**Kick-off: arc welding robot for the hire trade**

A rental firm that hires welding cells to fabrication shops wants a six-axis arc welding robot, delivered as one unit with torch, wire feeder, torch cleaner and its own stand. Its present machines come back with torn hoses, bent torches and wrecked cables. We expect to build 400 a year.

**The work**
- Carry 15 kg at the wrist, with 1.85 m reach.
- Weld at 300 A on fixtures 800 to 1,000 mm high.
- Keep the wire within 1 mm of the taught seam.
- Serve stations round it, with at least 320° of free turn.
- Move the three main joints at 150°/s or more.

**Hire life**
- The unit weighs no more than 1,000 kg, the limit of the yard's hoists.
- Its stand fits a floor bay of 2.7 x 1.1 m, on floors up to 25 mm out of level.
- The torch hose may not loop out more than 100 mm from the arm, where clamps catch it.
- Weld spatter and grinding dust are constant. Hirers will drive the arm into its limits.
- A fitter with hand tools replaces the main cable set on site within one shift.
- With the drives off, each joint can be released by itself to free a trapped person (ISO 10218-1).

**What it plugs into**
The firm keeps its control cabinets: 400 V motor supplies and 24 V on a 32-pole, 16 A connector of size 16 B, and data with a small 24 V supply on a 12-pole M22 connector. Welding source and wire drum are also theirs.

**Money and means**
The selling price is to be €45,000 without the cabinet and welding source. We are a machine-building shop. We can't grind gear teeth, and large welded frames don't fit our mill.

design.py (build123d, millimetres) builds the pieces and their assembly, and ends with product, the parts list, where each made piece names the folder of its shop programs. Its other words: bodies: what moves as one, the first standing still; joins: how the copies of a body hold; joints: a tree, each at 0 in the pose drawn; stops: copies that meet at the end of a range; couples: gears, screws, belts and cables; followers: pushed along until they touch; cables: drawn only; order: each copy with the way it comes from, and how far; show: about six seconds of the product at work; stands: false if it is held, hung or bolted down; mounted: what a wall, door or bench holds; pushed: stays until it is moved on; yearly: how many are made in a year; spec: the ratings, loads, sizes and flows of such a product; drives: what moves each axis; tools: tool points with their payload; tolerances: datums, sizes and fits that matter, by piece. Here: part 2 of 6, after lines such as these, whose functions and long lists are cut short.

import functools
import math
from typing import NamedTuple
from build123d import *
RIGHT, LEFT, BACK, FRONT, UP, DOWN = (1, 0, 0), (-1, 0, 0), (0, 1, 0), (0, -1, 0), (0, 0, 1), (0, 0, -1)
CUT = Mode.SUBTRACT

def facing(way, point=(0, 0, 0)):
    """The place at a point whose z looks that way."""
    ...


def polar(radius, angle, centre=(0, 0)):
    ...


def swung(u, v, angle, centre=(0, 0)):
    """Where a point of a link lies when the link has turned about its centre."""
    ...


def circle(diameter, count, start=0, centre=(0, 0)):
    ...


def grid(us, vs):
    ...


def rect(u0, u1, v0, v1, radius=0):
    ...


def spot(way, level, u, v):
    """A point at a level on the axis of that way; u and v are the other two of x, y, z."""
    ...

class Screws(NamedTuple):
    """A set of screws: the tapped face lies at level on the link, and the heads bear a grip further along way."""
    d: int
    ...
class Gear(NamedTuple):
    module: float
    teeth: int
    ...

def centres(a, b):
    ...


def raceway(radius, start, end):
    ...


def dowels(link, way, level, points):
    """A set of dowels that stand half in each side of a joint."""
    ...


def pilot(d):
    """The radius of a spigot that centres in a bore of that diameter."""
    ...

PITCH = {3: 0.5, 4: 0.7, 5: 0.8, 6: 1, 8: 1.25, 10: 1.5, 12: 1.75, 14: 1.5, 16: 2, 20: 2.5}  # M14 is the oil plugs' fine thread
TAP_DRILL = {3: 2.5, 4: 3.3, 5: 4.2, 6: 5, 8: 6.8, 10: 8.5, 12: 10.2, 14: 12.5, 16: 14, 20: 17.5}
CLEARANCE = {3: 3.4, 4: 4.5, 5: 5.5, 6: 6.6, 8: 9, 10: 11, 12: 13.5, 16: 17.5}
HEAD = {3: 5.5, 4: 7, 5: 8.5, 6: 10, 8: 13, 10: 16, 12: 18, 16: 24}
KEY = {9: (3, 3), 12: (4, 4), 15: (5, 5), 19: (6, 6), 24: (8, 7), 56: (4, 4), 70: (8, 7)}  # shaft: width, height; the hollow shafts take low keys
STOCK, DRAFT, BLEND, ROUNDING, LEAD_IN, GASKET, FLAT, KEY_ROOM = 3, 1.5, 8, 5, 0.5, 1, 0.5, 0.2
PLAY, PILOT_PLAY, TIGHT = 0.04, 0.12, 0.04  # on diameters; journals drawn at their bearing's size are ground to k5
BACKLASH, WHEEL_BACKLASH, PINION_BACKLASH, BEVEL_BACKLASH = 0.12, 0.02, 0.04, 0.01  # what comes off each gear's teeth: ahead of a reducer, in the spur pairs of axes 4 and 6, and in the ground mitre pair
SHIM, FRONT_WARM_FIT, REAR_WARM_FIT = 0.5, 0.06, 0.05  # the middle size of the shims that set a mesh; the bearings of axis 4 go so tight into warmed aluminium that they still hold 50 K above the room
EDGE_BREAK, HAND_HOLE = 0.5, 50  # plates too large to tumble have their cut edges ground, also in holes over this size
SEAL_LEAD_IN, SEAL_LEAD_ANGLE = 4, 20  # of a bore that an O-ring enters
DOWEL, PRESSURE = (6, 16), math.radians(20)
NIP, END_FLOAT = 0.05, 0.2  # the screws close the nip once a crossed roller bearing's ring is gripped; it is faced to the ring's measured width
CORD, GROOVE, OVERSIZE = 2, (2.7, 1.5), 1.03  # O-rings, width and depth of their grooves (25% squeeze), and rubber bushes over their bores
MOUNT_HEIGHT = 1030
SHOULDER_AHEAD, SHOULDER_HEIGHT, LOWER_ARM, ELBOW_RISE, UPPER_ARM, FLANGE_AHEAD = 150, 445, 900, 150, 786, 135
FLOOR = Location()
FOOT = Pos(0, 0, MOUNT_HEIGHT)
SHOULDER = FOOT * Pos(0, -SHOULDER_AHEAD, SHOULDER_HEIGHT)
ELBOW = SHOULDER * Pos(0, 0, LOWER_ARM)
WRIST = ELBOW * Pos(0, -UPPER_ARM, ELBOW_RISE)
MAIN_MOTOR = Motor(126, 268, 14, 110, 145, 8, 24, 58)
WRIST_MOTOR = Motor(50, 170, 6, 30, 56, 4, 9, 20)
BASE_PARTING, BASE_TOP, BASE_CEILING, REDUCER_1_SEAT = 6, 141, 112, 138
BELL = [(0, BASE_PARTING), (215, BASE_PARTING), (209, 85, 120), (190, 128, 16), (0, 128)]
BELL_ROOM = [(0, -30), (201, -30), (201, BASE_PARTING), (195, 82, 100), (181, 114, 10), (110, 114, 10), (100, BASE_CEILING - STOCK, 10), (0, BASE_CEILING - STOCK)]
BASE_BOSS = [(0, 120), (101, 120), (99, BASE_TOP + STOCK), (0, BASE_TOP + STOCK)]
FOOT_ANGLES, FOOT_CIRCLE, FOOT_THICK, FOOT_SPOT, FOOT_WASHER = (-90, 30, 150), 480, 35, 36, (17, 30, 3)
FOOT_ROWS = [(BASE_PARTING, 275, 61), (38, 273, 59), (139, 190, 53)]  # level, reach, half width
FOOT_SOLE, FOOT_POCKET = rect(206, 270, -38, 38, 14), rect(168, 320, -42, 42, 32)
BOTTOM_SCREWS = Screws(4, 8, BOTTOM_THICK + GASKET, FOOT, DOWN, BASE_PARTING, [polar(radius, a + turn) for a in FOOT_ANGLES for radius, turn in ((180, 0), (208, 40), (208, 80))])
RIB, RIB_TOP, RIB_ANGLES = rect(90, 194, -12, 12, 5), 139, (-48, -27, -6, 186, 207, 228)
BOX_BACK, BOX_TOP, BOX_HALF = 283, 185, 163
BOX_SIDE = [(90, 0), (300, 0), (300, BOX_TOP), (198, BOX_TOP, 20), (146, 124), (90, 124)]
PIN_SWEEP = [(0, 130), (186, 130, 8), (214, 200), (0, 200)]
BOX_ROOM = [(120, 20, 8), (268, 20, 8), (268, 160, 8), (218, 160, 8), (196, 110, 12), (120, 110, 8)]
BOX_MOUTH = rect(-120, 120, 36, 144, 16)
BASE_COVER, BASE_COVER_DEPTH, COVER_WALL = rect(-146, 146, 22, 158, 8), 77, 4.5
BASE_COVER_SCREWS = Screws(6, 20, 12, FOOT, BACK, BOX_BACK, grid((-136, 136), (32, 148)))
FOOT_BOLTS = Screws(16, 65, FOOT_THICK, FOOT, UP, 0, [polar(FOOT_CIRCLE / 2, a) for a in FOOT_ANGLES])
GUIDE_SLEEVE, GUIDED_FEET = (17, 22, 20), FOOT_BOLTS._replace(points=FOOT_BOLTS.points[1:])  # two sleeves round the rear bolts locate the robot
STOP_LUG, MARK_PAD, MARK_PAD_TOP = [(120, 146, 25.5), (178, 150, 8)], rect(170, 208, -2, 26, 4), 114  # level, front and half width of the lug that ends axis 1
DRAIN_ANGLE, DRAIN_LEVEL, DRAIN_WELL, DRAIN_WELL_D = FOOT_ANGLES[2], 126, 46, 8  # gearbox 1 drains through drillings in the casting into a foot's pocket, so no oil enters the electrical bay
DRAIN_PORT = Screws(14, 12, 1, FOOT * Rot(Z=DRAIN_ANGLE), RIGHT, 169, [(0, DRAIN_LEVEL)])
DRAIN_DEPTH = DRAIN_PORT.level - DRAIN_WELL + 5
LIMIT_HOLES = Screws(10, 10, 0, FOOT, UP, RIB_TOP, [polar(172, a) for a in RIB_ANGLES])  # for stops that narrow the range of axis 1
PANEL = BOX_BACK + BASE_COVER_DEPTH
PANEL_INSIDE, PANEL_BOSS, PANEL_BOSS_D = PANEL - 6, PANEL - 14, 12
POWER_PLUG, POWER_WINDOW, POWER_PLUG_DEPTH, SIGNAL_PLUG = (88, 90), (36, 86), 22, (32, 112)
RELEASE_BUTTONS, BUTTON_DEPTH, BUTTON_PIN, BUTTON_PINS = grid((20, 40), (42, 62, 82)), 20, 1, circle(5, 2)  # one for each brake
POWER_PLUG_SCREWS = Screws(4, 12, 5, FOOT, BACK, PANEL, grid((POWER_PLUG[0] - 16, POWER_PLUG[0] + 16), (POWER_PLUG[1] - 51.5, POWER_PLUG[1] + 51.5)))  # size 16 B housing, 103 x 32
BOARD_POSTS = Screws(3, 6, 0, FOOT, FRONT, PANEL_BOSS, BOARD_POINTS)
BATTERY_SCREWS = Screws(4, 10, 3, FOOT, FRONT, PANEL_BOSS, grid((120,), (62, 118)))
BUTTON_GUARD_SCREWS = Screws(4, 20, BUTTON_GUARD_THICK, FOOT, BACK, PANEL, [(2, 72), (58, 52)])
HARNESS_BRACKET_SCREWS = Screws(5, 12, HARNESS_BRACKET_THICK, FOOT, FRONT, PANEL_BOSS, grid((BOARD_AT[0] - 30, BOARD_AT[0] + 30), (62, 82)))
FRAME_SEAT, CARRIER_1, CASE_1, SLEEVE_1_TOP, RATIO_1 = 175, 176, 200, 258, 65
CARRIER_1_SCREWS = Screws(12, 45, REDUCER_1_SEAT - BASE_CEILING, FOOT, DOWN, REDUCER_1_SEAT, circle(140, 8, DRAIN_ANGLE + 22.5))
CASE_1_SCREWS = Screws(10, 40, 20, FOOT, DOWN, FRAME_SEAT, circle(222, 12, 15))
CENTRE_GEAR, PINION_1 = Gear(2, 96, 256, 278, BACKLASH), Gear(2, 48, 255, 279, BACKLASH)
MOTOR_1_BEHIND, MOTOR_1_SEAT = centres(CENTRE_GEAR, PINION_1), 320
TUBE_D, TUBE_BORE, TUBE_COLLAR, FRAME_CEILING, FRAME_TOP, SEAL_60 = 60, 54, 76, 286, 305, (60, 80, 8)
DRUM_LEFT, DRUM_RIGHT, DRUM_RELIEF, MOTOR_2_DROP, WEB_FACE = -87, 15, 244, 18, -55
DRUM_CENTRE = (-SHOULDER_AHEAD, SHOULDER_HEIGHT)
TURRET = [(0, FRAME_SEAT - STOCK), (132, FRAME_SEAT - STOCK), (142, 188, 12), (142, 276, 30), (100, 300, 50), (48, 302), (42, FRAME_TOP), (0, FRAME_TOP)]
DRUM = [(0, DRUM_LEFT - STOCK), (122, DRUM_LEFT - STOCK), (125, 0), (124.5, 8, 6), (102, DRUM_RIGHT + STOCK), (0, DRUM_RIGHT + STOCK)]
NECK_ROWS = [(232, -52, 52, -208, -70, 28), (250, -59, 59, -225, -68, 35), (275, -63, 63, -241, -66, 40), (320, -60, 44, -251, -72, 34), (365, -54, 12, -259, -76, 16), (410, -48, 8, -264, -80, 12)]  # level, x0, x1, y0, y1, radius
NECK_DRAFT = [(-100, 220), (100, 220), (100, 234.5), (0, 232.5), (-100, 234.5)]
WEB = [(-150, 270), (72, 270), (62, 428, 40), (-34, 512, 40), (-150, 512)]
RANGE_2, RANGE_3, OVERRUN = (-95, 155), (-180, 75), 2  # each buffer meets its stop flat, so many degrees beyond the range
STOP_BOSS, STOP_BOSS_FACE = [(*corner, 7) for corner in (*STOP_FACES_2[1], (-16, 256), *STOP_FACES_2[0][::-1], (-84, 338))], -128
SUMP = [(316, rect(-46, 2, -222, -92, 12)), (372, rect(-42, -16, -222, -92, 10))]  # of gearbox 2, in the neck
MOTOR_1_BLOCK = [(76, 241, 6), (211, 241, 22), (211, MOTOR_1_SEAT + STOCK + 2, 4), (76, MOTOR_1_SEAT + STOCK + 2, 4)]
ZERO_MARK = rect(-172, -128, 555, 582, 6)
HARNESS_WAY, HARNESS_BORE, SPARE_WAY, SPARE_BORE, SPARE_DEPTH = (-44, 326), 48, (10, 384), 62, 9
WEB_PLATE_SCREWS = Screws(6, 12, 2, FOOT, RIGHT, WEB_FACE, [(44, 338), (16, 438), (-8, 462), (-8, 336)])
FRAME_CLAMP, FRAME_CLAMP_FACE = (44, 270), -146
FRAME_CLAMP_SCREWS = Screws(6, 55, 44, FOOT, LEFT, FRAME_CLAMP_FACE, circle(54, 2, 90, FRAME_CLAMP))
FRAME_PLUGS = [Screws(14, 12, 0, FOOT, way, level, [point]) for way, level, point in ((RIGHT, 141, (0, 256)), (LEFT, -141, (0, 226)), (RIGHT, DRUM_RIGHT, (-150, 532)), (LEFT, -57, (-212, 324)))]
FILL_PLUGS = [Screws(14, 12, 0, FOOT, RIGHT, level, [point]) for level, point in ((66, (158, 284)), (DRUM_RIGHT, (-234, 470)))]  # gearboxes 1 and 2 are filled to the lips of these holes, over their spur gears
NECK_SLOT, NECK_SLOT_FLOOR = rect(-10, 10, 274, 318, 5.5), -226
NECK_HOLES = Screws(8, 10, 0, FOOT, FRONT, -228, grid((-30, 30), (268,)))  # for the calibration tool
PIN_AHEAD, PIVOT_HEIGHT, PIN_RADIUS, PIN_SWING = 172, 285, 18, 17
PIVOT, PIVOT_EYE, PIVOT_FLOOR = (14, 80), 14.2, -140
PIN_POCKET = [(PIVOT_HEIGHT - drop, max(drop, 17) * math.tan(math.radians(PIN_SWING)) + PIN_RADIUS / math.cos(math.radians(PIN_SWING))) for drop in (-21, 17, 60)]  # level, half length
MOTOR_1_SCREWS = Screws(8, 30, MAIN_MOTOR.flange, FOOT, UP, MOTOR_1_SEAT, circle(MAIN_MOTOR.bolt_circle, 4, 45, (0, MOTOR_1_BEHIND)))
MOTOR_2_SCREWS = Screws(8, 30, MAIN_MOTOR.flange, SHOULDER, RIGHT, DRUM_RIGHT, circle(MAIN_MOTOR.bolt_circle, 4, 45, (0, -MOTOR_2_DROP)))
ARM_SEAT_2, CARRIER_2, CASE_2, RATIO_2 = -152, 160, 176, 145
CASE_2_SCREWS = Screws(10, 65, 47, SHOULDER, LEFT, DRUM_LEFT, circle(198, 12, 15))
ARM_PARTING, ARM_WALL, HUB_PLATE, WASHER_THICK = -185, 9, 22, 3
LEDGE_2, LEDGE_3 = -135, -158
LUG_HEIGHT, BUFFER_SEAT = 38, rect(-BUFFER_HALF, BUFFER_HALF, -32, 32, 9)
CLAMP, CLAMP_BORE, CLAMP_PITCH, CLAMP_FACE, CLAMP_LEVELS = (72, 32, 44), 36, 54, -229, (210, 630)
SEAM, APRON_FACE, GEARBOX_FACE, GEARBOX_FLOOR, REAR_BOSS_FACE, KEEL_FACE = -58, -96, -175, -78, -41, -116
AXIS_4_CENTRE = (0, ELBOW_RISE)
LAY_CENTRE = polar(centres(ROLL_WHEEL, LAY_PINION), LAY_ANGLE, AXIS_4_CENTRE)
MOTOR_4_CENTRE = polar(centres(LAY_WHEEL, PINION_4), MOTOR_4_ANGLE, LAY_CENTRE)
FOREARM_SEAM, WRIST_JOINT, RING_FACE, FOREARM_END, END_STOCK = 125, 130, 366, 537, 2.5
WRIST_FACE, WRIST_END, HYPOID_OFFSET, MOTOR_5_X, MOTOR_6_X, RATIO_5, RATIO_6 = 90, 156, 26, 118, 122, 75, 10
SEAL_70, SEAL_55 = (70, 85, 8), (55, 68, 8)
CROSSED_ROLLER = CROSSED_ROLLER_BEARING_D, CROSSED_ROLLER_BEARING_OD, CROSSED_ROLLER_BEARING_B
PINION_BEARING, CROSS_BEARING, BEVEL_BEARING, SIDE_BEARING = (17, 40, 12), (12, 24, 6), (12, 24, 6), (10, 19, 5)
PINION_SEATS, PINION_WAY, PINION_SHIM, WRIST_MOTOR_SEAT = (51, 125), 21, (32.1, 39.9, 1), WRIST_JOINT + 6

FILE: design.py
SEAL_RING = [(40, 0), (44.5, 0), (45, NIP), (53, NIP, 0.5), (53, 13, 1), (SEAL_70[1] / 2, 13, 0.5), (SEAL_70[1] / 2, 4), (40, 4)]
SEAL_RING_POINTS = circle(97, 8, 22.5)
RING_5_SCREWS = Screws(3, 16, 9.5, WRIST, LEFT, WRIST_FACE, SEAL_RING_POINTS)
WRIST_COVER = [(0, WRIST_END + 2), (41, WRIST_END + 2), (41, WRIST_END - 3), (45 - PLAY, WRIST_END - 3, 0.5), (45 - PLAY, WRIST_END), (54, WRIST_END), (54, 162, 1.5), (31, 162), (29, 166), (0, 166)]
WRIST_COVER_SCREWS = Screws(3, 10, 3, WRIST, RIGHT, WRIST_END, circle(97, 6, 30))
HUB_5_FACE, HUB_5_END, CROSS_SEAT = 74, WRIST_FACE + CROSSED_ROLLER[2], CROSS_BEARING[1] / 2
RING_5_PILOT, RING_5_WEB = 34, 107
TILT_HUB = [(CROSS_SEAT, HUB_5_FACE, 0.5), (35, HUB_5_FACE, 0.5), (35, WRIST_FACE, 0.5), (30, WRIST_FACE), (30, HUB_5_END - NIP, 0.5), (RING_5_PILOT / 2 - PLAY / 4, HUB_5_END - NIP), (RING_5_PILOT / 2 - PLAY / 4, RING_5_WEB, 0.5),
            (CROSS_SEAT, RING_5_WEB, 0.5), (CROSS_SEAT, HUB_5_END - 6), (10.5, HUB_5_END - 6), (10.5, HUB_5_FACE + 6), (CROSS_SEAT, HUB_5_FACE + 6)]
HYPOID_5_RING = [(RING_5_PILOT / 2, HUB_5_END + SHIM, 0.3), (34, HUB_5_END + SHIM), (34, 106.5), (42, 106.5), (42, MOTOR_5_X - 7), (31, MOTOR_5_X - 6), (31, RING_5_WEB), (RING_5_PILOT / 2, RING_5_WEB)]
TILT_SHIM, SPIN_SHIM, SIDE_SHIM = (RING_5_PILOT + 1, 68), (12.1, 18, SHIM), (15, 18.9, SHIM)  # under each ring gear, and behind the side shaft for the bevel pair
RING_6_SEAT, RING_6_END, RING_6_KEY, RING_6_NUT, RING_6_PITCH = 134, 149, (135, 147), (10, 18, 7), 0.75
HYPOID_6_RING = [(6, RING_6_SEAT), (31, RING_6_SEAT), (31, MOTOR_6_X + 6), (42, MOTOR_6_X + 7), (42, 138), (13, 138), (13, RING_6_END), (6, RING_6_END)]
HYPOID_PINION = [(0, 15), (5.3, 15), (6.5, 35), (6.5, 46), (8.5, 49), (8.5, PINION_SEATS[0] + PINION_BEARING[2]), (10.5, PINION_SEATS[0] + PINION_BEARING[2]), (10.5, PINION_SEATS[1] - PINION_BEARING[2]),
                 (8.5, PINION_SEATS[1] - PINION_BEARING[2]), (8.5, 132, 0.5), (WRIST_MOTOR.shaft / 2, 132, 0.5), (WRIST_MOTOR.shaft / 2, 115), (0, 115)]
HYPOID_SCREWS = Screws(5, 12, 4, WRIST, RIGHT, HUB_5_END, circle(46, 8))
WRIST_MOTOR_CENTRES = [(MOTOR_5_X, -HYPOID_OFFSET), (MOTOR_6_X, HYPOID_OFFSET)]
WRIST_MOTOR_SCREWS = Screws(4, 20, WRIST_MOTOR_SEAT - WRIST_JOINT + WRIST_MOTOR.flange, WRIST, BACK, WRIST_JOINT, [p for c in WRIST_MOTOR_CENTRES for p in circle(WRIST_MOTOR.bolt_circle, 4, 45, c)])
PINION_CAP_SCREWS = Screws(3, 12, WRIST_MOTOR_SEAT - WRIST_JOINT, WRIST, BACK, WRIST_JOINT, [p for c in WRIST_MOTOR_CENTRES for p in circle(57, 2, 0, c)])
RANGE_5, TILT_PLATE_HALF, TILT_BOSS, TILT_BOSS_HALF, TILT_BUFFER_THICK = 120, 53, rect(51, 100, 74, 108, 3), 28, 20
TILT_BUFFER_SIDE = [*(swung(along, -TILT_PLATE_HALF, 180 - RANGE_5 - OVERRUN) for along in (54, 78)), (103, 34)]  # the barrel's lugs meet it
TILT_BUFFER = [(y, side * z, 4) for side in (-1, 1) for y, z in TILT_BUFFER_SIDE[::-side]]
TILT_BUFFER_SCREWS = Screws(8, 25, 11, WRIST, LEFT, 54, grid((89,), (-15, 15)))
FLANGE_WHEEL, SIDE_PINION = Gear(1, 79, -71, -59, WHEEL_BACKLASH), Gear(1, 17, -72, -58, PINION_BACKLASH)
SIDE_X, BEVEL_MODULE, BEVEL_TEETH, BEVEL_BORE, BEVEL_HUB, BEVEL_WAY = centres(FLANGE_WHEEL, SIDE_PINION), 1.5, 20, 10, 16, 34  # a mitre pair
BEVEL_BACK, BEVEL_LOCK = HUB_5_FACE - SIDE_X, 22  # from the cones' apex
SPRING_PIN_D, SPRING_PIN_WALL, SPRING_PIN_SLOT = 3, 0.6, 0.36  # ISO 8752
CROSS_SHAFT = [(0, 61), (BEVEL_BORE / 2 + TIGHT / 8, 61, 0.5), (BEVEL_BORE / 2 + TIGHT / 8, HUB_5_FACE), (6 + TIGHT / 8, HUB_5_FACE, 0.3), (6 + TIGHT / 8, HUB_5_END), (8, HUB_5_END), (8, RING_6_SEAT - SHIM), (6, RING_6_SEAT - SHIM),
               (6, RING_6_END - 1, 0.3), (4.4, RING_6_END - 1), (4.4, RING_6_END + 1), (5, RING_6_END + 1), (5, 157, 0.6), (0, 157)]
SIDE_SEATS = (-32, -79)
SIDE_JOURNAL = SIDE_BEARING[0] - PLAY / 4  # g6: the side shaft's front bearing is pressed into the barrel, and slides on with it
SIDE_SHAFT = [(0, -78.5), (SIDE_JOURNAL / 2, -78.5, 0.5), (SIDE_JOURNAL / 2, -74), (6.2, -74), (6.2, SIDE_PINION.start), (SIDE_PINION.tip, SIDE_PINION.start), (SIDE_PINION.tip, SIDE_PINION.end), (7, SIDE_PINION.end), (7, -38 - END_FLOAT), (6, -38 - END_FLOAT),
              (6, -BEVEL_BACK, 0.3), (BEVEL_BORE / 2 + TIGHT / 8, -BEVEL_BACK), (BEVEL_BORE / 2 + TIGHT / 8, -13, 0.5), (0, -13)]
TILT_INNER, TILT_OUTER, TILT_FLOOR, BARREL_JOINT, TILT_PLATE_BACK, BARREL_FACE, BEVEL_CAP = 24, 76, 66, -54, -42, -110, (62, 7)
TILT_DOME = [(0, TILT_INNER - STOCK), (36, TILT_INNER - STOCK), (37, 45, 14), (53, 63, 8), (53, TILT_OUTER + STOCK), (0, TILT_OUTER + STOCK)]
TILT_PLATE = [(-47, -53, 11), (47, -53, 11), (66, -18, 14), (66, 18, 14), (47, 53, 11), (-47, 53, 11), (-48, 28, 10), (-57, 0, 50), (-48, -28, 10)]
TILT_PLATE_DRAFT = [(-70, -54), (-40.5, -54), (-39.5, 0), (-40.5, 54), (-70, 54)]
TILT_BRIDGE = [(-52, 31, 58, 32, 8), (-30, 31, 73, 34, 10), (-5, 36, 75, 30, 10)]
BARREL = [(0, BARREL_FACE - STOCK), (53, BARREL_FACE - STOCK), (54.5, BARREL_JOINT + STOCK), (0, BARREL_JOINT + STOCK)]
BARREL_LUGS, BARREL_DOWELS = -84, grid((51,), (-24, 24))
TILT_CIRCLE = 49
TILT_SCREWS = Screws(5, 20, HUB_5_FACE - TILT_FLOOR, WRIST, LEFT, HUB_5_FACE, circle(TILT_CIRCLE, 8, 22.5))
TILT_DOWELS = dowels(WRIST, LEFT, HUB_5_FACE, circle(TILT_CIRCLE, 2, 90))  # they clock the bracket, and back up the screws' grip against the reversing torque of axis 5
BARREL_SCREWS = Screws(6, 30, TILT_PLATE_BACK - BARREL_JOINT, WRIST, BACK, BARREL_JOINT, grid((-36, 36), (-44, 44)))
RING_6_SCREWS = Screws(3, 16, 9.5, WRIST, FRONT, BARREL_FACE, SEAL_RING_POINTS)
FLANGE_D, FLANGE_BORE, FLANGE_CIRCLE, ADAPTER_FACE = 90, 48, 79, -160
CIRCLIP_GROOVE, CIRCLIP_SLOT, CIRCLIP_THICK, CIRCLIP_BACK, CIRCLIP_LUG, LINER_COLLAR = 52, 2.15, 2, 5.4, 7.2, 3 - FLANGE_AHEAD  # DIN 471, 55 x 2
TOOL_FLANGE = [(27, -FLANGE_AHEAD, 0.5), (pilot(FLANGE_D), -FLANGE_AHEAD, 0.5), (pilot(FLANGE_D), -125, 0.5), (35, -125), (35, BARREL_FACE, 0.5), (30, BARREL_FACE), (30, -97.2, 0.3),
               (28 + TIGHT / 2, -97.2), (28 + TIGHT / 2, -61), (27.65, FLANGE_WHEEL.end), (CIRCLIP_GROOVE / 2, FLANGE_WHEEL.end), (CIRCLIP_GROOVE / 2, FLANGE_WHEEL.end + CIRCLIP_SLOT),
               (27.5, FLANGE_WHEEL.end + CIRCLIP_SLOT), (27.5, TILT_PLATE_BACK, 1), (FLANGE_BORE / 2, TILT_PLATE_BACK, 1), (FLANGE_BORE / 2, LINER_COLLAR, 0.5), (27, LINER_COLLAR)]
HOSE_BUSH = [(18, -FLANGE_AHEAD, 1), (26.8, -FLANGE_AHEAD, 0.5), (26.8, LINER_COLLAR), (FLANGE_BORE / 2 - 0.1, LINER_COLLAR), (FLANGE_BORE / 2 - 0.1, -39.5, 1), (18, -39.5, 3)]  # the adapter shuts its collar in
FLANGE_KEY = (-84, -64)
FLANGE_WHEEL_PROFILE = [(28, -97, 0.5), (34, -97), (34, FLANGE_WHEEL.start), (FLANGE_WHEEL.tip, FLANGE_WHEEL.start), (FLANGE_WHEEL.tip, FLANGE_WHEEL.end), (28, FLANGE_WHEEL.end, 0.5)]

# Earth screws: each holds one lug with one lead, on a toothed washer that bites the unpainted metal
EARTH_SCREWS = COVER_EARTH, BASE_EARTH, FRAME_EARTH, ARM_EARTH, ELBOW_EARTH, WRIST_EARTH = [Screws(5, 8, 2, *where) for where in (
    (FOOT, FRONT, PANEL_BOSS, [(58, 112)]), (FOOT, BACK, BOX_BACK, grid((-130,), (112, 72))), (FOOT, RIGHT, DRUM_RIGHT, grid((-72,), (404, 428))), (SHOULDER, LEFT, CLAMP_FACE, [(CLAMP_PITCH / 2, sum(CLAMP_LEVELS) / 2)]),
    (ELBOW, BACK, SEAM, [(50, -95)]), (WRIST, BACK, WRIST_JOINT, [(88, 46)]))]
EARTH_PLACES = [place for screws in EARTH_SCREWS for place in screws.places()]

# Zero marks: two drilled dots stand in line across each joint at 0, closer than half a turn of its motor, and there the turn counts are set
MARK_D, MARK_DEPTH = 4, 1.5
MARKS = {piece: [Screws(MARK_D, MARK_DEPTH, 0, link, way, level, [point]) for link, way, level, point in marks] for piece, *marks in (
    ("Base", (FOOT, UP, 128, (150, 0))),
    ("Frame", (FOOT, RIGHT, 142, (0, 194)), (FOOT, UP, 580, (-72, -SHOULDER_AHEAD))),
    ("Lower arm", (SHOULDER, RIGHT, LEDGE_2 + LUG_HEIGHT, (0, 144)), (ELBOW, RIGHT, LEDGE_3 + LUG_HEIGHT, (0, -108))),
    ("Elbow housing", (ELBOW, DOWN, -99.5, (-92, 0))),
    ("Gear cover", (ELBOW, UP, 222.5, (0, -228))),
    ("Forearm", (WRIST, UP, 66.5, (0, 524))),
    ("Wrist housing", (WRIST, UP, 58, (96.5, 0))),
    ("Tilt bracket", (WRIST, UP, 53, (71, 0))),
    ("Barrel", (WRIST, UP, 53, (0, -104))),
    ("Torch adapter", (WRIST, UP, 50, (0, -140))))}

# Torch
TORCH_SEAT, TORCH_D = ADAPTER_FACE + 3, 60  # a recess centres the torch, and a diamond pin clocks it
ADAPTER = [(16, TORCH_SEAT), (TORCH_D / 2, TORCH_SEAT), (TORCH_D / 2, ADAPTER_FACE, 0.5), (50, ADAPTER_FACE, 2), (50, -125, 0.5), (FLANGE_D / 2, -125, 0.5), (FLANGE_D / 2, -FLANGE_AHEAD), (16, -FLANGE_AHEAD)]
ADAPTER_SCREWS = Screws(6, 25, 16, WRIST, FRONT, -FLANGE_AHEAD, circle(FLANGE_CIRCLE, 6))
FLANGE_DOWEL = polar(FLANGE_CIRCLE / 2, 90)
TORCH_SCREWS, TORCH_DOWEL = Screws(5, 25, 15, WRIST, BACK, TORCH_SEAT, circle(46, 4, 45)), dowels(WRIST, BACK, TORCH_SEAT, [(0, -23)])
# The hose ends on the rotor of the torch's rotary joint, which passes wire, current and gas and turns without end: axes 4 and 6 don't twist the hose
SWIVEL_D, HOSE_END, SWIVEL_RACE, SWIVEL_FLOOR = 30, -175, (-178, -196), -200
TORCH_SWIVEL = [(0, HOSE_END), (pilot(SWIVEL_D), HOSE_END, 0.5), *raceway(pilot(SWIVEL_D), *SWIVEL_RACE), (pilot(SWIVEL_D), SWIVEL_FLOOR, 0.5), (0, SWIVEL_FLOOR)]
TORCH_MOUNT = [(0, -320), (12, -320), (20, -292), (20, -250), ((TORCH_D - PLAY) / 2, -247, 3), ((TORCH_D - PLAY) / 2, TORCH_SEAT, 0.5),
               (SWIVEL_D / 2, TORCH_SEAT), *raceway(SWIVEL_D / 2, *SWIVEL_RACE), (SWIVEL_D / 2, SWIVEL_FLOOR), (0, SWIVEL_FLOOR)]
HOSE_BOW = 60  # the hose rises so far beside the forearm, which is its slack for the ends of axis 5's range
NECK_STRAIGHT, NECK_RADIUS, NECK_ANGLE, NECK_TIP = 34, 64, 45, 110

# Conduit
CONDUIT_D, CONDUIT_X, HOLDER_REACH, HOLDER_PITCH = 58, 85, 62, 32
CONDUIT_ENDS = [(32, 572), (422, 346)]  # y, z of the holders on the frame and on the base
CONDUIT_TOP, CONDUIT_BEND, CONDUIT_BELLY = 822, 180, 100  # its rear leg swells so far behind the base's holder
CONDUIT_LEG = [(0, 280), (0, 448), (CONDUIT_BELLY, 562), (CONDUIT_BELLY, CONDUIT_TOP)]  # corners of that leg: behind the holder, level
CONDUIT_ARM = [(-84, 450, 6), (-36, 450), (-22, 520, 20), (6, 552, 10), (60, 552, 6), (60, 592, 6), (-70, 592, 20), (-102, 512, 10), (-98, 494, 4), (-84, 494, 2)]
CONDUIT_RING = (204, 240)  # the arm's ring lies round motor 2
CONDUIT_ARM_SCREWS = Screws(8, 20, 8, FOOT, RIGHT, DRUM_RIGHT, [(-62, 474), (-84, 508)])
CONDUIT_POST = [(215, BOX_TOP + 8), (470, BOX_TOP + 8, 4), (470, 366, 4), (374, 366, 4), (374, 280, 6), (314, 244, 6), (314, 216, 4), (215, 216, 4)]
CONDUIT_POST_WINDOW = [(326, 218, 4), (372, 218, 4), (372, 265, 4), (326, 237, 4)]
CONDUIT_FOOT = rect(70, 160, 215, 380, 4)
CONDUIT_FOOT_SCREWS = Screws(8, 20, 8, FOOT, UP, BOX_TOP, grid((86, 126), (230, 266)))
HOLDER_SCREWS = [Screws(6, 20, 8, FOOT, way, CONDUIT_X + way[0] * HOLDER_REACH, grid((y - HOLDER_PITCH / 2, y + HOLDER_PITCH / 2), (z,))) for way, (y, z) in zip((LEFT, RIGHT), CONDUIT_ENDS)]
COUPLING_SCREWS = Screws(6, 20, 8, FOOT, RIGHT, CONDUIT_X + HOLDER_REACH, grid((400, 450), (250,)))

# Skid and pedestal, measured from the pedestal's middle on the floor
STAND = Pos(0, -40, 0)
BEAM, SKID_ENDS, SKID_HALF, SKID_CLEAR = (100, 150, 5), (-1725, 645), 370, 30
SKID_TOP, PLATE = SKID_CLEAR + BEAM[1], 30
CROSS_BEAMS, RAIL_ENDS, DECK_THICK = (-1675, -900, -320, 595), (-1375, 625), 3
SKID_FEET, SKID_FOOT, SKID_FOOT_THICK, SKID_GUSSET_PITCH = (-1615, -900, -185, 535), rect(-89, 89, -90, 60, 6), 20, 130
SKID_GUSSET = [(-80, 0), (50, 0), (50, SKID_CLEAR - SKID_FOOT_THICK), (0, SKID_CLEAR - SKID_FOOT_THICK), (0, 92), (-14, 92), (-80, 14)]
LEVELLING_BOLT, ANCHOR_HOLES = Screws(20, 70, 50, FLOOR, UP, SKID_FOOT_THICK, [(0, -40)]), grid((-40, 40), (-62,))  # the anchors belong to the floor and aren't drawn
COLUMN_FOOT, COLUMN_TOP, COLUMN_HALF, SIDE_HALF, WALL, TOP_HALF = SKID_TOP + 2 * PLATE, MOUNT_HEIGHT - PLATE, 217, 205, 10, 245
WING_REACH, WING_HEIGHT, WING_TOE = 355, 444, 35
PORT_HEIGHT, PORT_D, FLOOR_PORT, TOP_PORT, SIDE_WINDOW = 865, 75, 320, 200, rect(-60, 60, COLUMN_FOOT - 30, COLUMN_FOOT + 150, 16)
PORT_POINTS = grid((-44, 44), (PORT_HEIGHT - 98, PORT_HEIGHT + 98))
BOLT_NOTCH = rect(-12, 12, COLUMN_TOP - 18, COLUMN_TOP + 20, 10)  # under the front foot bolt
# The pedestal's top is left as rolled, since the weldment doesn't fit the mill and the robot stands on three soles
PEDESTAL_BOLTS = Screws(16, 55, PLATE, STAND, UP, SKID_TOP + PLATE, grid((-250, 0, 250), (-SKID_HALF + BEAM[0] / 2, SKID_HALF - BEAM[0] / 2)))

# Service arm
SERVICE_END, POST, POST_X, POST_TOP, CLEANER_X = -912, (70, 50, 3), -870, 1555, -590
SERVICE_BEAM, SERVICE_TOP = (*BEAM[:2], 8), PORT_HEIGHT + BEAM[1] / 2  # its wall is thick enough for M8 threads
POST_HOLES = grid((-13, 13), (POST_TOP - 25, POST_TOP - 50, POST_TOP - 75))
SERVICE_FLANGE = rect(-66, 66, PORT_HEIGHT - 118, PORT_HEIGHT + 118, 8)
SERVICE_BOLTS = Screws(10, 20, WALL, STAND, LEFT, -SIDE_HALF, PORT_POINTS)
PORT_SCREWS = [Screws(SERVICE_BOLTS.d, 16, 0, STAND, way, level, PORT_POINTS) for way, level in ((FRONT, -COLUMN_HALF), (RIGHT, SIDE_HALF))]  # they keep spatter out of the arm's other mounting holes
RELEASE_BATTERY, RELEASE_BATTERY_DEPTH = rect(-80, 80, PORT_HEIGHT - 84, PORT_HEIGHT + 84, 8), 120
RELEASE_BATTERY_SCREWS = Screws(SERVICE_BOLTS.d, 16, 3, STAND, BACK, COLUMN_HALF, PORT_POINTS)  # in the mounting holes at the back
HOOK = [(0, 0), (-38, 0, 3), (-38, -146, 72), (-112, -146, 2), (-118, -136, 2), (-124, -146, 2), (-198, -146, 72), (-198, 0, 4), (-222, 0, 4), (-222, -170, 102), (-84, -170, 100), (0, -118)]
CLEANER_SCREWS = Screws(8, 16, 8, STAND, UP, SERVICE_TOP, grid((CLEANER_X - 88, CLEANER_X + 88), (-25, 25)))
CLEANER = STAND * Pos(CLEANER_X, 0, SERVICE_TOP)
JAW_SCREWS = Screws(6, 50, 38, CLEANER, UP, 200, grid((-44, 44), (-90,)))
CUTTER_SCREWS = Screws(6, 90, 80, CLEANER, RIGHT, 78, grid((-90, -58), (152,)))
REGULATOR_SCREWS = Screws(5, 16, 6, CLEANER, LEFT, -78, grid((-44,), (177, 193)))
AIR_MOTOR_SCREWS = Screws(5, 60, 48, CLEANER, FRONT, -116, grid((-20, 20), (53,)))
TRAY, TRAY_WIDTH, TRAY_THICK = [(0, 72), (0, 0), (-150, 0), (-150, 36)], 316, 2  # outer corners of its section
TRAY_FLOOR = 796
TRAY_SCREWS = Screws(6, 10, TRAY_THICK, STAND, FRONT, -BEAM[0] / 2, grid((CLEANER_X - 60, CLEANER_X + 60), (TRAY_FLOOR + 54,)))
GAUGE = [(-890, 738, 4), (-700, 738, 4), (-700, 980, 3), (-738, 980, 2), (-738, 962, 3), (-758, 962, 3), (-758, 980, 2), (-832, 980, 3), (-832, 930, 4), (-890, 930, 4)]
GAUGE_SLOTS = grid((-845, -750), (774,))
GAUGE_SCREWS = Screws(6, 12, 4, STAND, BACK, BEAM[0] / 2, grid((-845, -750), (PORT_HEIGHT,)))


# ---------------------------------------------------------------- Features

def outline(corners, place=lambda u, v: Vector(u, v)):
    """A face inside corners that are rounded by their radii."""
    turns = []
    for before, corner, after in zip(corners[-1:] + corners[:-1], corners, corners[1:] + corners[:1]):
        here, radius = place(*corner[:2]), sum(corner[2:])
        a, b = (place(*before[:2]) - here).normalized(), (place(*after[:2]) - here).normalized()
        half = math.acos(max(-1, a.dot(b))) / 2
        run = radius / math.tan(half)
        turns.append([here + a * run, here + (a + b).normalized() * (radius / math.sin(half) - radius), here + b * run] if radius else [here])
    edges = []
    for turn, following in zip(turns, turns[1:] + turns[:1]):
        edges += [Edge.make_three_point_arc(*turn)] if len(turn) > 1 else []
        edges.append(Edge.make_line(turn[-1], following[0]))
    return Face(Wire(edges))


def sketch(corners, way=UP, level=0.0):
    return outline(corners, functools.partial(spot, way, level))


def inset(corners, by):
    """The same outline, moved inward."""
    points = [Vector(*c[:2]) for c in corners]
    sense = math.copysign(1, sum(a.cross(b).Z for a, b in zip(points, points[1:] + points[:1])))
    moved = []
    for before, here, after, corner in zip(points[-1:] + points[:-1], points, points[1:] + points[:1], corners):
        a, b = (here - before).normalized(), (after - here).normalized()
        point = here + Vector(-(a + b).Y, (a + b).X) * (sense * by / (1 + a.dot(b)))
        radius = sum(corner[2:])
        moved.append((point.X, point.Y, radius and max(radius - by * math.copysign(1, a.cross(b).Z * sense), 1)))
    return moved


def shifted(corners, du, dv):
    return [(c[0] + du, c[1] + dv, *c[2:]) for c in corners]


def pad(corners, way, start, end, draft=0.0, edge=0.0, mode=Mode.ADD):
    """Extrudes an outline between two levels; draft narrows it toward the end, whose edge may be rounded."""
    with BuildPart(mode=Mode.PRIVATE) as feature:
        if draft:
            loft([sketch(corners, way, start), sketch(inset(corners, abs(end - start) * math.tan(math.radians(draft))), way, end)], ruled=True)
        else:
            extrude(sketch(corners, way, start), abs(end - start), dir=spot(way, end - start, 0, 0).normalized())
        if edge:
            fillet(feature.faces().sort_by(Axis((0, 0, 0), spot(way, end - start, 0, 0)))[-1].edges(), edge)
    return add(feature.part, mode=mode)


def swell(corners, place=FLOOR, mode=Mode.ADD):
    """Revolves a cast outline (radius, level, corner radius) about the z of a place."""
    revolve(place * sketch(corners, BACK), Axis(place), mode=mode)


def chamfered(profile):
    """The points of a turned profile with its chamfers cut."""
    points = []
    for before, corner, after in zip(profile[-1:] + profile[:-1], profile, profile[1:] + profile[:1]):
        here = Vector(*corner[:2])
        points += [here + (Vector(*n[:2]) - here).normalized() * corner[2] for n in (before, after)] if corner[2:] else [here]
    return [(p.X, p.Y) for p in points]


def turned(profile, place=FLOOR, mode=Mode.ADD):
    swell(chamfered(profile), place, mode)


def rod(places, d, start, end, mode=Mode.ADD):
    """A cylinder between two levels at each place."""
    with Locations(*[p * Pos(0, 0, (start + end) / 2) for p in (places if isinstance(places, list) else [places])]):
        Cylinder(d / 2, abs(end - start), mode=mode)


def seat(place, d, mouth, floor):
    """A bore with a lead-in chamfer at its mouth."""
    inward = math.copysign(LEAD_IN, floor - mouth)
    swell([(0, mouth), (d / 2 + LEAD_IN, mouth), (d / 2, mouth + inward), (d / 2, floor), (0, floor)], place, CUT)


def sealed_seat(place, d, mouth, floor):
    """A bore whose long, flat lead-in starts wider than the O-ring that it squeezes."""
    flare = SEAL_LEAD_IN * math.tan(math.radians(SEAL_LEAD_ANGLE))
    swell([(0, mouth), (d / 2 + flare, mouth), (d / 2, mouth + math.copysign(SEAL_LEAD_IN, floor - mouth)), (d / 2, floor), (0, floor)], place, CUT)


def axes(way, points):
    """Places on lines that run that way through the points, with their levels measured on the link."""
    return [facing(way, spot(way, 0, *p)) for p in points]


def thread_depth(screws):
    return math.ceil(screws.length - screws.grip + 1.5 * PITCH[screws.d])


def tapped(piece, *sets, through=0.0):
    """The tapped holes for sets of screws, in the piece that stands at that place; blind ones are drilled two pitches deeper."""
    holes = []
    for screws in sets:
        major, minor, depth = screws.d / 2, TAP_DRILL[screws.d] / 2, through or thread_depth(screws)
        floor = [(0, -depth)] if through else [(minor, -depth), (minor, -depth - 2 * PITCH[screws.d]), (0, -depth - 2 * PITCH[screws.d])]
        hole = Solid.revolve(sketch([(0, 0.5), (major, 0.5), (major, -depth), *floor], BACK), 360, Axis.Z)
        holes += [place * hole for place in screws.places(seen_from=piece)]
    add(holes, mode=CUT)


def cleared(piece, screws, sunk=0.0, seat_d=0.0):
    """The clearance holes for a set of screws, with counterbores or spot faces that reach so far above the heads' seats."""
    places = screws.places(seen_from=piece)
    rod(places, CLEARANCE[screws.d], 0, screws.grip, CUT)
    if sunk:
        rod(places, seat_d or HEAD[screws.d] + 1, screws.grip, screws.grip + sunk, CUT)


def oil_ports(piece, plugs, depth):
    """Spot-faced, tapped ports that are drilled on into the oil."""
    places = [place for plug in plugs for place in plug.places(seen_from=piece)]
    rod(places, plugs[0].d + 8, 0, 10, CUT)
    rod(places, TAP_DRILL[plugs[0].d], 0, -depth, CUT)
    tapped(piece, *plugs)


def eased(rows, count=14):
    """Rows at even steps, on curves that pass through the given ones and never overshoot them."""
    steps = [math.hypot(b[0] - a[0], max(abs(v - u) for u, v in zip(a[1:], b[1:]))) for a, b in zip(rows, rows[1:])]
    rates = [[(v - u) / h for u, v in zip(a, b)] for a, b, h in zip(rows, rows[1:], steps)]
    slopes = [rates[0], *([2 * p * q / (p + q) if p * q > 0 else 0 for p, q in zip(a, b)] for a, b in zip(rates, rates[1:])), rates[-1]]
    out = []
    for i in range(count):
        s, k = i * sum(steps) / (count - 1), 0
        while k < len(steps) - 1 and s > steps[k]:
            s, k = s - steps[k], k + 1
        t, h = s / steps[k], steps[k]
        out.append([(1 + 2 * t) * (1 - t) ** 2 * a + t * (1 - t) ** 2 * h * p + t * t * (3 - 2 * t) * b + t * t * (t - 1) * h * q for a, b, p, q in zip(rows[k], rows[k + 1], slopes[k], slopes[k + 1])])
    return out


def crowned(x0, x1, half, radius):
    """A rounded section whose sides lean in from a parting at half height."""
    lean = half * math.tan(math.radians(2 * DRAFT))
    return [(x0, 0), (x0 + lean, -half, radius), (x1 - lean, -half, radius), (x1, 0), (x1 - lean, half, radius), (x0 + lean, half, radius)]


def half_gap(module, count, backlash, radius):
    """Half the angle, in radians, between two involute teeth at a radius."""
    roll = math.acos(min(module * count / 2 * math.cos(PRESSURE) / radius, 1))
    return (math.pi / 2 + backlash / module) / count - math.tan(PRESSURE) + PRESSURE + math.tan(roll) - roll


def teeth(gear):
    """Cuts the gaps of a 20 degree involute spur gear; a tooth stands on +x."""
    pitch = gear.module * gear.teeth / 2
    base, root, top = pitch * math.cos(PRESSURE), pitch - 1.25 * gear.module, gear.tip + 0.1

    def flank(radius, gap, side):
        half = half_gap(gear.module, gear.teeth, gear.backlash, radius)
        return Vector(*polar(radius, (gap + 0.5) * 360 / gear.teeth + side * math.degrees(half)), gear.start)

    low, gaps = max(base, root), []
    for gap in range(gear.teeth):
        rising, falling = ([flank(r, gap, side) for r in (low, (2 * low + top) / 3, top)] for side in (-1, 1))
        floor = [falling[0], *([flank(root, gap, 1), flank(root, gap, -1)] if base > root else []), rising[0]]
        roof = [rising[-1], flank(top + 1, gap, 0), falling[-1]]
        lines = [Edge.make_line(a, b) for run in (floor, roof) for a, b in zip(run, run[1:])]
        gaps.append(Face(Wire([Edge.make_three_point_arc(*rising), Edge.make_three_point_arc(*falling), *lines])))
    extrude(gaps, gear.end - gear.start, dir=UP, mode=CUT)


def meshed(driver, turn, follower, bearing):
    """The turn that puts a follower, lying at that bearing from its driver, into mesh."""
    return bearing + 180 + (180 + (bearing - turn) * driver.teeth) / follower.teeth


def key_top(shaft):
    return shaft / 2 + 0.4 * KEY[shaft][1]


def key_shape(shaft, span, mode=Mode.ADD):
    """A round-ended key on the +x side of a shaft, or its seat."""
    width, height = KEY[shaft]
    with BuildSketch(Plane.YZ.offset(key_top(shaft)), mode=Mode.PRIVATE) as shape:
        with Locations((0, sum(span) / 2)):
            SlotOverall(span[1] - span[0], width, rotation=90)
    extrude(shape.sketch, -height, mode=mode)


def keyway(shaft, start, end):
    pad(rect(0, key_top(shaft) + KEY_ROOM, -KEY[shaft][0] / 2, KEY[shaft][0] / 2), UP, start, end, mode=CUT)


def flat(shaft, start, end):
    """The flat on the +x side of a shaft that a set screw bears on."""
    pad(rect(shaft / 2 - FLAT, shaft, -shaft, shaft), UP, start, end, mode=CUT)


def lock_hole(d, level, radius):
    """The tapped hole of a set screw, on the +x side of a hub."""
    rod(facing(RIGHT, (0, 0, level)), d, 0, radius, CUT)


def pin_hole(level):
    """The hole of a spring pin, across a shaft or hub."""
    rod(facing(RIGHT, (0, 0, level)), SPRING_PIN_D, -12, 12, CUT)


def dowel_holes(points, face, inward):
    rod(axes(BACK, points), DOWEL[0], face, face + inward * (DOWEL[1] / 2 + 1), CUT)


def dowelled(piece, pins, depth=-DOWEL[1] / 2 - 1):
    """The reamed holes for a set of dowels, as deep as that along their way."""
    rod(pins.places(seen_from=piece), pins.d, 0, depth, CUT)


def mark_places(name, piece):
    return [place for mark in MARKS[name] for place in mark.places(seen_from=piece)]


def blind_holes(places, d, depth):
    """Holes that end in the drill's point."""
    for place in places:
        swell([(0, 2), (d / 2, 2), (d / 2, -depth), (0, -depth - 0.3 * d)], place, CUT)


def marked(name, piece):
    blind_holes(mark_places(name, piece), MARK_D, MARK_DEPTH)


def face_groove(bore, level, inward):
    """The groove for an O-ring of that bore in a face."""
    swell(rect(bore / 2, bore / 2 + GROOVE[0], level, level + inward * GROOVE[1]), mode=CUT)


def plate(corners, thickness, holes=()):
    """A flat piece with sets of holes (diameter, points)."""
    with BuildPart() as piece:
        with BuildSketch():
            add(sketch(corners))
            for d, points in holes:
                with Locations(*points):
                    Circle(d / 2, mode=CUT)
        extrude(amount=thickness, dir=UP)
    return piece.part


def rims(face):
    """The outline of a flat, and the holes in it that a hand enters."""
    return [face.outer_wire(), *(wire for wire in face.inner_wires() if wire.length > math.pi * HAND_HOLE)]


def dressed(blank):
    """A flat piece with its rims broken on both faces."""
    with BuildPart() as piece:
        add(blank)
        underside, *_, top = piece.faces().sort_by(Axis.Z)
        chamfer([edge for face in (underside, top) for wire in rims(face) for edge in wire.edges()], EDGE_BREAK)
    return piece.part


def folded(corners, thickness, width):
    """Sheet along x that follows outer corners (y, z), all bent one way, with an inside radius of one thickness."""
    first, second, third = (Vector(*c) for c in corners[:3])
    sense = math.copysign(thickness, (second - first).cross(third - second).Z)
    runs = [(Vector(*b) - Vector(*a)).normalized() for a, b in zip(corners, corners[1:])]
    shifts = [runs[0], *(a + b for a, b in zip(runs, runs[1:])), runs[-1]]
    bent = [0, *[thickness] * (len(corners) - 2), 0]
    inner = [(u - s.Y * sense, v + s.X * sense, r) for (u, v), s, r in zip(corners, shifts, bent)]
    pad([(*c, 2 * r) for c, r in zip(corners, bent)] + inner[::-1], RIGHT, -width / 2, width / 2)


def hollow_section(section, way, start, end):
    width, height, wall = section
    corners = rect(-width / 2, width / 2, -height / 2, height / 2, 2 * wall)
    pad(corners, way, start, end)
    pad(inset(corners, wall), way, start, end, mode=CUT)


# ---------------------------------------------------------------- Castings: the skin as cast, the room that the core leaves, and the machined piece

AXIS_2_ON_FRAME, MOTOR_2_ON_FRAME = axes(RIGHT, [DRUM_CENTRE, (-SHOULDER_AHEAD, SHOULDER_HEIGHT - MOTOR_2_DROP)])
AXIS_3_ON_ARM = facing(RIGHT, (0, 0, LOWER_ARM))

AXIS_4_ON_ELBOW, LAY_ON_ELBOW, MOTOR_4_ON_ELBOW = axes(BACK, [AXIS_4_CENTRE, LAY_CENTRE, MOTOR_4_CENTRE])
SIDE_ON_WRIST = facing(BACK, (SIDE_X, 0, 0))
PANEL_SCREWS = POWER_PLUG_SCREWS, BUTTON_GUARD_SCREWS, BOARD_POSTS, COVER_EARTH, BATTERY_SCREWS, HARNESS_BRACKET_SCREWS


@functools.cache
def base_skin():
    with BuildPart() as foot:
        loft([sketch(rect(90, reach, -half, half, 26), UP, level) for level, reach, half in FOOT_ROWS], ruled=True)
        pad(FOOT_SOLE, UP, BASE_PARTING, -STOCK, 5)
    with BuildPart() as pocket:
        pad(FOOT_POCKET, UP, BASE_TOP + 10, FOOT_THICK + 2, 2, 6)
    with BuildPart() as rib:
        pad(RIB, UP, 100, RIB_TOP, 3, 2)
    with BuildPart() as box:
        pad(rect(-BOX_HALF, BOX_HALF, 100, BOX_BACK + STOCK + 2.5, 12), UP, BASE_PARTING, BOX_TOP + 10, 1)
        pad(BOX_SIDE, RIGHT, -200, 200, mode=Mode.INTERSECT)
        fillet([edge for edge in box.edges() if edge.bounding_box().min.Z > BASE_CEILING and edge.center().Z > BASE_TOP and abs(edge.center().X) > BOX_HALF / 2], ROUNDING)
        swell(PIN_SWEEP, mode=CUT)
    with BuildPart() as skin:
        swell(BELL, Rot(Z=90))
        add([Rot(Z=a) * foot.part for a in FOOT_ANGLES])
        fillet([edge for edge in skin.edges(Select.NEW) if edge.center().Z > BASE_PARTING + 1], BLEND)
        add([box.part, *[Rot(Z=a) * rib.part for a in RIB_ANGLES]])
        swell(BASE_BOSS)
        loft([sketch(rect(-half, half, front, 216, 4), UP, level) for level, front, half in STOP_LUG], ruled=True)
        pad(MARK_PAD, UP, 50, MARK_PAD_TOP, DRAFT, 1.5)
        add([Rot(Z=a) * pocket.part for a in FOOT_ANGLES], mode=CUT)
    return skin.part


@functools.cache
def base_room():
    with BuildPart() as pocket_wall:
        pad(inset(FOOT_POCKET, -12), UP, BASE_TOP, -40, DRAFT)
    with BuildPart() as room:
        swell(BELL_ROOM)
        pad(BOX_ROOM, RIGHT, -BOX_HALF + 18, BOX_HALF - 18)
        add([Rot(Z=a) * pocket_wall.part for a in FOOT_ANGLES], mode=CUT)
        pad(BOX_MOUTH, BACK, 250, BOX_BACK + 30)
    return room.part


def make_base():
    with BuildPart() as base:
        add(base_skin())
        add(base_room(), mode=CUT)
        rod(FLOOR, 600, 0, -10, CUT)  # soles
        rod(FLOOR, 210, BASE_TOP, BASE_TOP + 10, CUT)
        pad(rect(-200, 200, 0, 200), BACK, BOX_BACK, BOX_BACK + 20, mode=CUT)
        seat(FLOOR, CARRIER_1, BASE_TOP, REDUCER_1_SEAT)
        rod(FLOOR, TUBE_COLLAR, REDUCER_1_SEAT, BASE_TOP + STOCK)
        rod(FLOOR, 170, BASE_CEILING, BASE_CEILING - 10, CUT)
        seat(FLOOR, TUBE_D + 2, BASE_CEILING, BASE_TOP + STOCK)
        cleared(FOOT, CARRIER_1_SCREWS)
        cleared(FOOT, FOOT_BOLTS, 10, FOOT_SPOT)
        for place in GUIDED_FEET.places(seen_from=FOOT):
            seat(place, GUIDE_SLEEVE[1], 0, GUIDE_SLEEVE[2] / 2 + 1)
        rod(Pos(*polar(DRAIN_WELL, DRAIN_ANGLE)), DRAIN_WELL_D, DRAIN_LEVEL, REDUCER_1_SEAT, CUT)
        blind_holes(DRAIN_PORT.places(seen_from=FOOT), TAP_DRILL[DRAIN_PORT.d], DRAIN_DEPTH)
        tapped(FOOT, LIMIT_HOLES, BASE_COVER_SCREWS, CONDUIT_FOOT_SCREWS, BOTTOM_SCREWS, BASE_EARTH, DRAIN_PORT)
        marked("Base", FOOT)
    return base.part


@functools.cache
def base_cover_skin():
    with BuildPart() as skin:
        pad(BASE_COVER, BACK, BOX_BACK - STOCK, PANEL + 2, DRAFT, 4)
        for x, z in BASE_COVER_SCREWS.points:
            pad(shifted(rect(-20, 20, -20, 20, 8), x + math.copysign(12, x), z + math.copysign(12, z - 90)), BACK, PANEL + 5, BOX_BACK + BASE_COVER_SCREWS.grip + 2, 1, mode=CUT)
    return skin.part


@functools.cache
def base_cover_room():
    with BuildPart() as room:
        pad(inset(BASE_COVER, COVER_WALL), BACK, BOX_BACK - STOCK, PANEL_INSIDE, DRAFT)
        for x, z in BASE_COVER_SCREWS.points:
            pad(shifted(rect(-25, 25, -25, 25, 12), x + math.copysign(12, x), z + math.copysign(12, z - 90)), BACK, PANEL, BOX_BACK - 10, DRAFT, mode=CUT)
        for place in axes(BACK, [point for screws in PANEL_SCREWS for point in screws.points]):  # bosses keep the threads blind
            swell([(0, PANEL_BOSS), (PANEL_BOSS_D / 2, PANEL_BOSS), (PANEL_BOSS_D / 2 + 1, PANEL), (0, PANEL)], place, CUT)
    return room.part


def make_base_cover():
    with BuildPart() as cover:
        add(base_cover_skin())
        add(base_cover_room(), mode=CUT)
        for level, beyond in ((BOX_BACK + GASKET, -10), (PANEL, 10)):
            pad(inset(BASE_COVER, -10), BACK, level, level + beyond, mode=CUT)
        pad(power_window(), BACK, PANEL_INSIDE, PANEL, mode=CUT)
        rod(axes(BACK, [SIGNAL_PLUG]), 22.5, PANEL_INSIDE, PANEL, CUT)
        rod(axes(BACK, RELEASE_BUTTONS), 12.2, PANEL_INSIDE, PANEL, CUT)
        cleared(FOOT, BASE_COVER_SCREWS, 3)
        tapped(FOOT, *PANEL_SCREWS)
    return cover.part


def power_window():
    return shifted(rect(-POWER_WINDOW[0] / 2, POWER_WINDOW[0] / 2, -POWER_WINDOW[1] / 2, POWER_WINDOW[1] / 2, 5), *POWER_PLUG)


def neck_section(left, right, front, back, radius):
    lean = math.tan(math.radians(2 * DRAFT))
    sides = [[(x, front + abs(x) * lean, min(radius, abs(x) - 2)), (x, back - abs(x) * lean, min(radius, abs(x) - 2))] for x in (right, left)]
    return [(0, front), *sides[0], (0, back), *sides[1][::-1]]


@functools.cache
def frame_skin():
    with BuildPart() as skin:
        loft([sketch(neck_section(*row), UP, level) for level, *row in eased(NECK_ROWS, 9)])
        pad(NECK_DRAFT, BACK, -300, 0, mode=CUT)
        swell(TURRET, Rot(Z=90))
        fillet(skin.edges(Select.NEW), BLEND)
        swell(DRUM, AXIS_2_ON_FRAME)
        pad(WEB, RIGHT, WEB_FACE, DRUM_LEFT + 2, DRAFT)
        pad(STOP_BOSS, RIGHT, WEB_FACE - 2, STOP_BOSS_FACE, DRAFT, 4)
        pad(shifted(rect(-30, 20, -40, 40, 8), *FRAME_CLAMP), RIGHT, WEB_FACE - 2, FRAME_CLAMP_FACE - STOCK, DRAFT)
        for side in (-1, 1):
            pad(MOTOR_1_BLOCK, RIGHT, 0, side * 67, DRAFT, 2)
        pad(ZERO_MARK, RIGHT, 0, DRUM_LEFT + 4, DRAFT, 3)
        pad(ZERO_MARK, RIGHT, 0, 7, 10, 3)
    return skin.part


@functools.cache
def frame_room():
    with BuildPart() as room:
        swell([(0, 140), (CASE_1 / 2 - STOCK, 140), (CASE_1 / 2 - STOCK, 209), (128, 216, 8), (128, 266, 18), (97, FRAME_CEILING, 15), (28, FRAME_CEILING), (28, 330), (0, 330)])
        rod(Pos(0, MOTOR_1_BEHIND), MAIN_MOTOR.spigot - 2 * STOCK, PINION_1.start - 4, MOTOR_1_SEAT + 30)
        swell([(0, -120), (CASE_2 / 2 - STOCK, -120), (CASE_2 / 2 - STOCK, -56), (110, -52, 6), (110, -14, 10), (0, -12)], AXIS_2_ON_FRAME)
        rod(MOTOR_2_ON_FRAME, MAIN_MOTOR.spigot - 2 * STOCK, -20, DRUM_RIGHT + 30)
        loft([sketch(corners, UP, level) for level, corners in SUMP], ruled=True)
    return room.part


def pin_pocket():
    with BuildPart() as room:
        loft([sketch(shifted(rect(-half, half, -PIN_RADIUS - 1, PIN_RADIUS + 1, PIN_RADIUS), 0, -PIN_AHEAD), UP, level) for level, half in PIN_POCKET], ruled=True)
    return room.part


def make_frame():
    with BuildPart() as frame:
        add(frame_skin())
        add([frame_room(), pin_pocket()], mode=CUT)
        rod(FLOOR, 290, FRAME_SEAT, FRAME_SEAT - 10, CUT)
        sealed_seat(FLOOR, CASE_1, FRAME_SEAT, 214)
        seat(FLOOR, SEAL_60[1], FRAME_CEILING, FRAME_CEILING + SEAL_60[2])
        rod(FLOOR, TUBE_D + 4, FRAME_CEILING, FRAME_TOP + 2, CUT)
        pad(rect(-70, 70, 73, 215), UP, MOTOR_1_SEAT, MOTOR_1_SEAT + 10, mode=CUT)
        seat(Pos(0, MOTOR_1_BEHIND), MAIN_MOTOR.spigot, MOTOR_1_SEAT, MOTOR_1_SEAT - 6)
        rod(AXIS_2_ON_FRAME, 228, DRUM_LEFT, STOP_BOSS_FACE - 5, CUT)
        sealed_seat(AXIS_2_ON_FRAME, CASE_2, DRUM_LEFT, -54)
        rod(AXIS_2_ON_FRAME, DRUM_RELIEF, DRUM_RIGHT, DRUM_RIGHT + 40, CUT)
        seat(MOTOR_2_ON_FRAME, MAIN_MOTOR.spigot, DRUM_RIGHT, DRUM_RIGHT - 6)
        rod(axes(RIGHT, [HARNESS_WAY]), HARNESS_BORE, STOP_BOSS_FACE, WEB_FACE, CUT)
        rod(axes(RIGHT, [SPARE_WAY]), SPARE_BORE, WEB_FACE - SPARE_DEPTH, WEB_FACE, CUT)
        rod(axes(BACK, [(0, PIVOT_HEIGHT)]), PIVOT[0], NECK_SLOT_FLOOR - 1, PIVOT_FLOOR, CUT)
        rod(axes(RIGHT, [FRAME_CLAMP]), 104, FRAME_CLAMP_FACE, FRAME_CLAMP_FACE - 10, CUT)
        pad(NECK_SLOT, BACK, NECK_SLOT_FLOOR, NECK_SLOT_FLOOR - 30, mode=CUT)
        rod(NECK_HOLES.places(seen_from=FOOT), 12, 0, 14, CUT)
        oil_ports(FOOT, [*FRAME_PLUGS, *FILL_PLUGS], 30)
        tapped(FOOT, CASE_1_SCREWS, CASE_2_SCREWS, MOTOR_1_SCREWS, MOTOR_2_SCREWS, NECK_HOLES, CONDUIT_ARM_SCREWS, FRAME_CLAMP_SCREWS, WEB_PLATE_SCREWS, FRAME_EARTH)
        marked("Frame", FOOT)
    return frame.part


def arm_section(half, outer, inner):
    side = [(outer, half - 2, 24), (ARM_PARTING, half, 0), (inner - 28, half - 2, 18), (inner, half - 36, 26)]
    return side + [(x, -y, r) for x, y, r in side[::-1]]
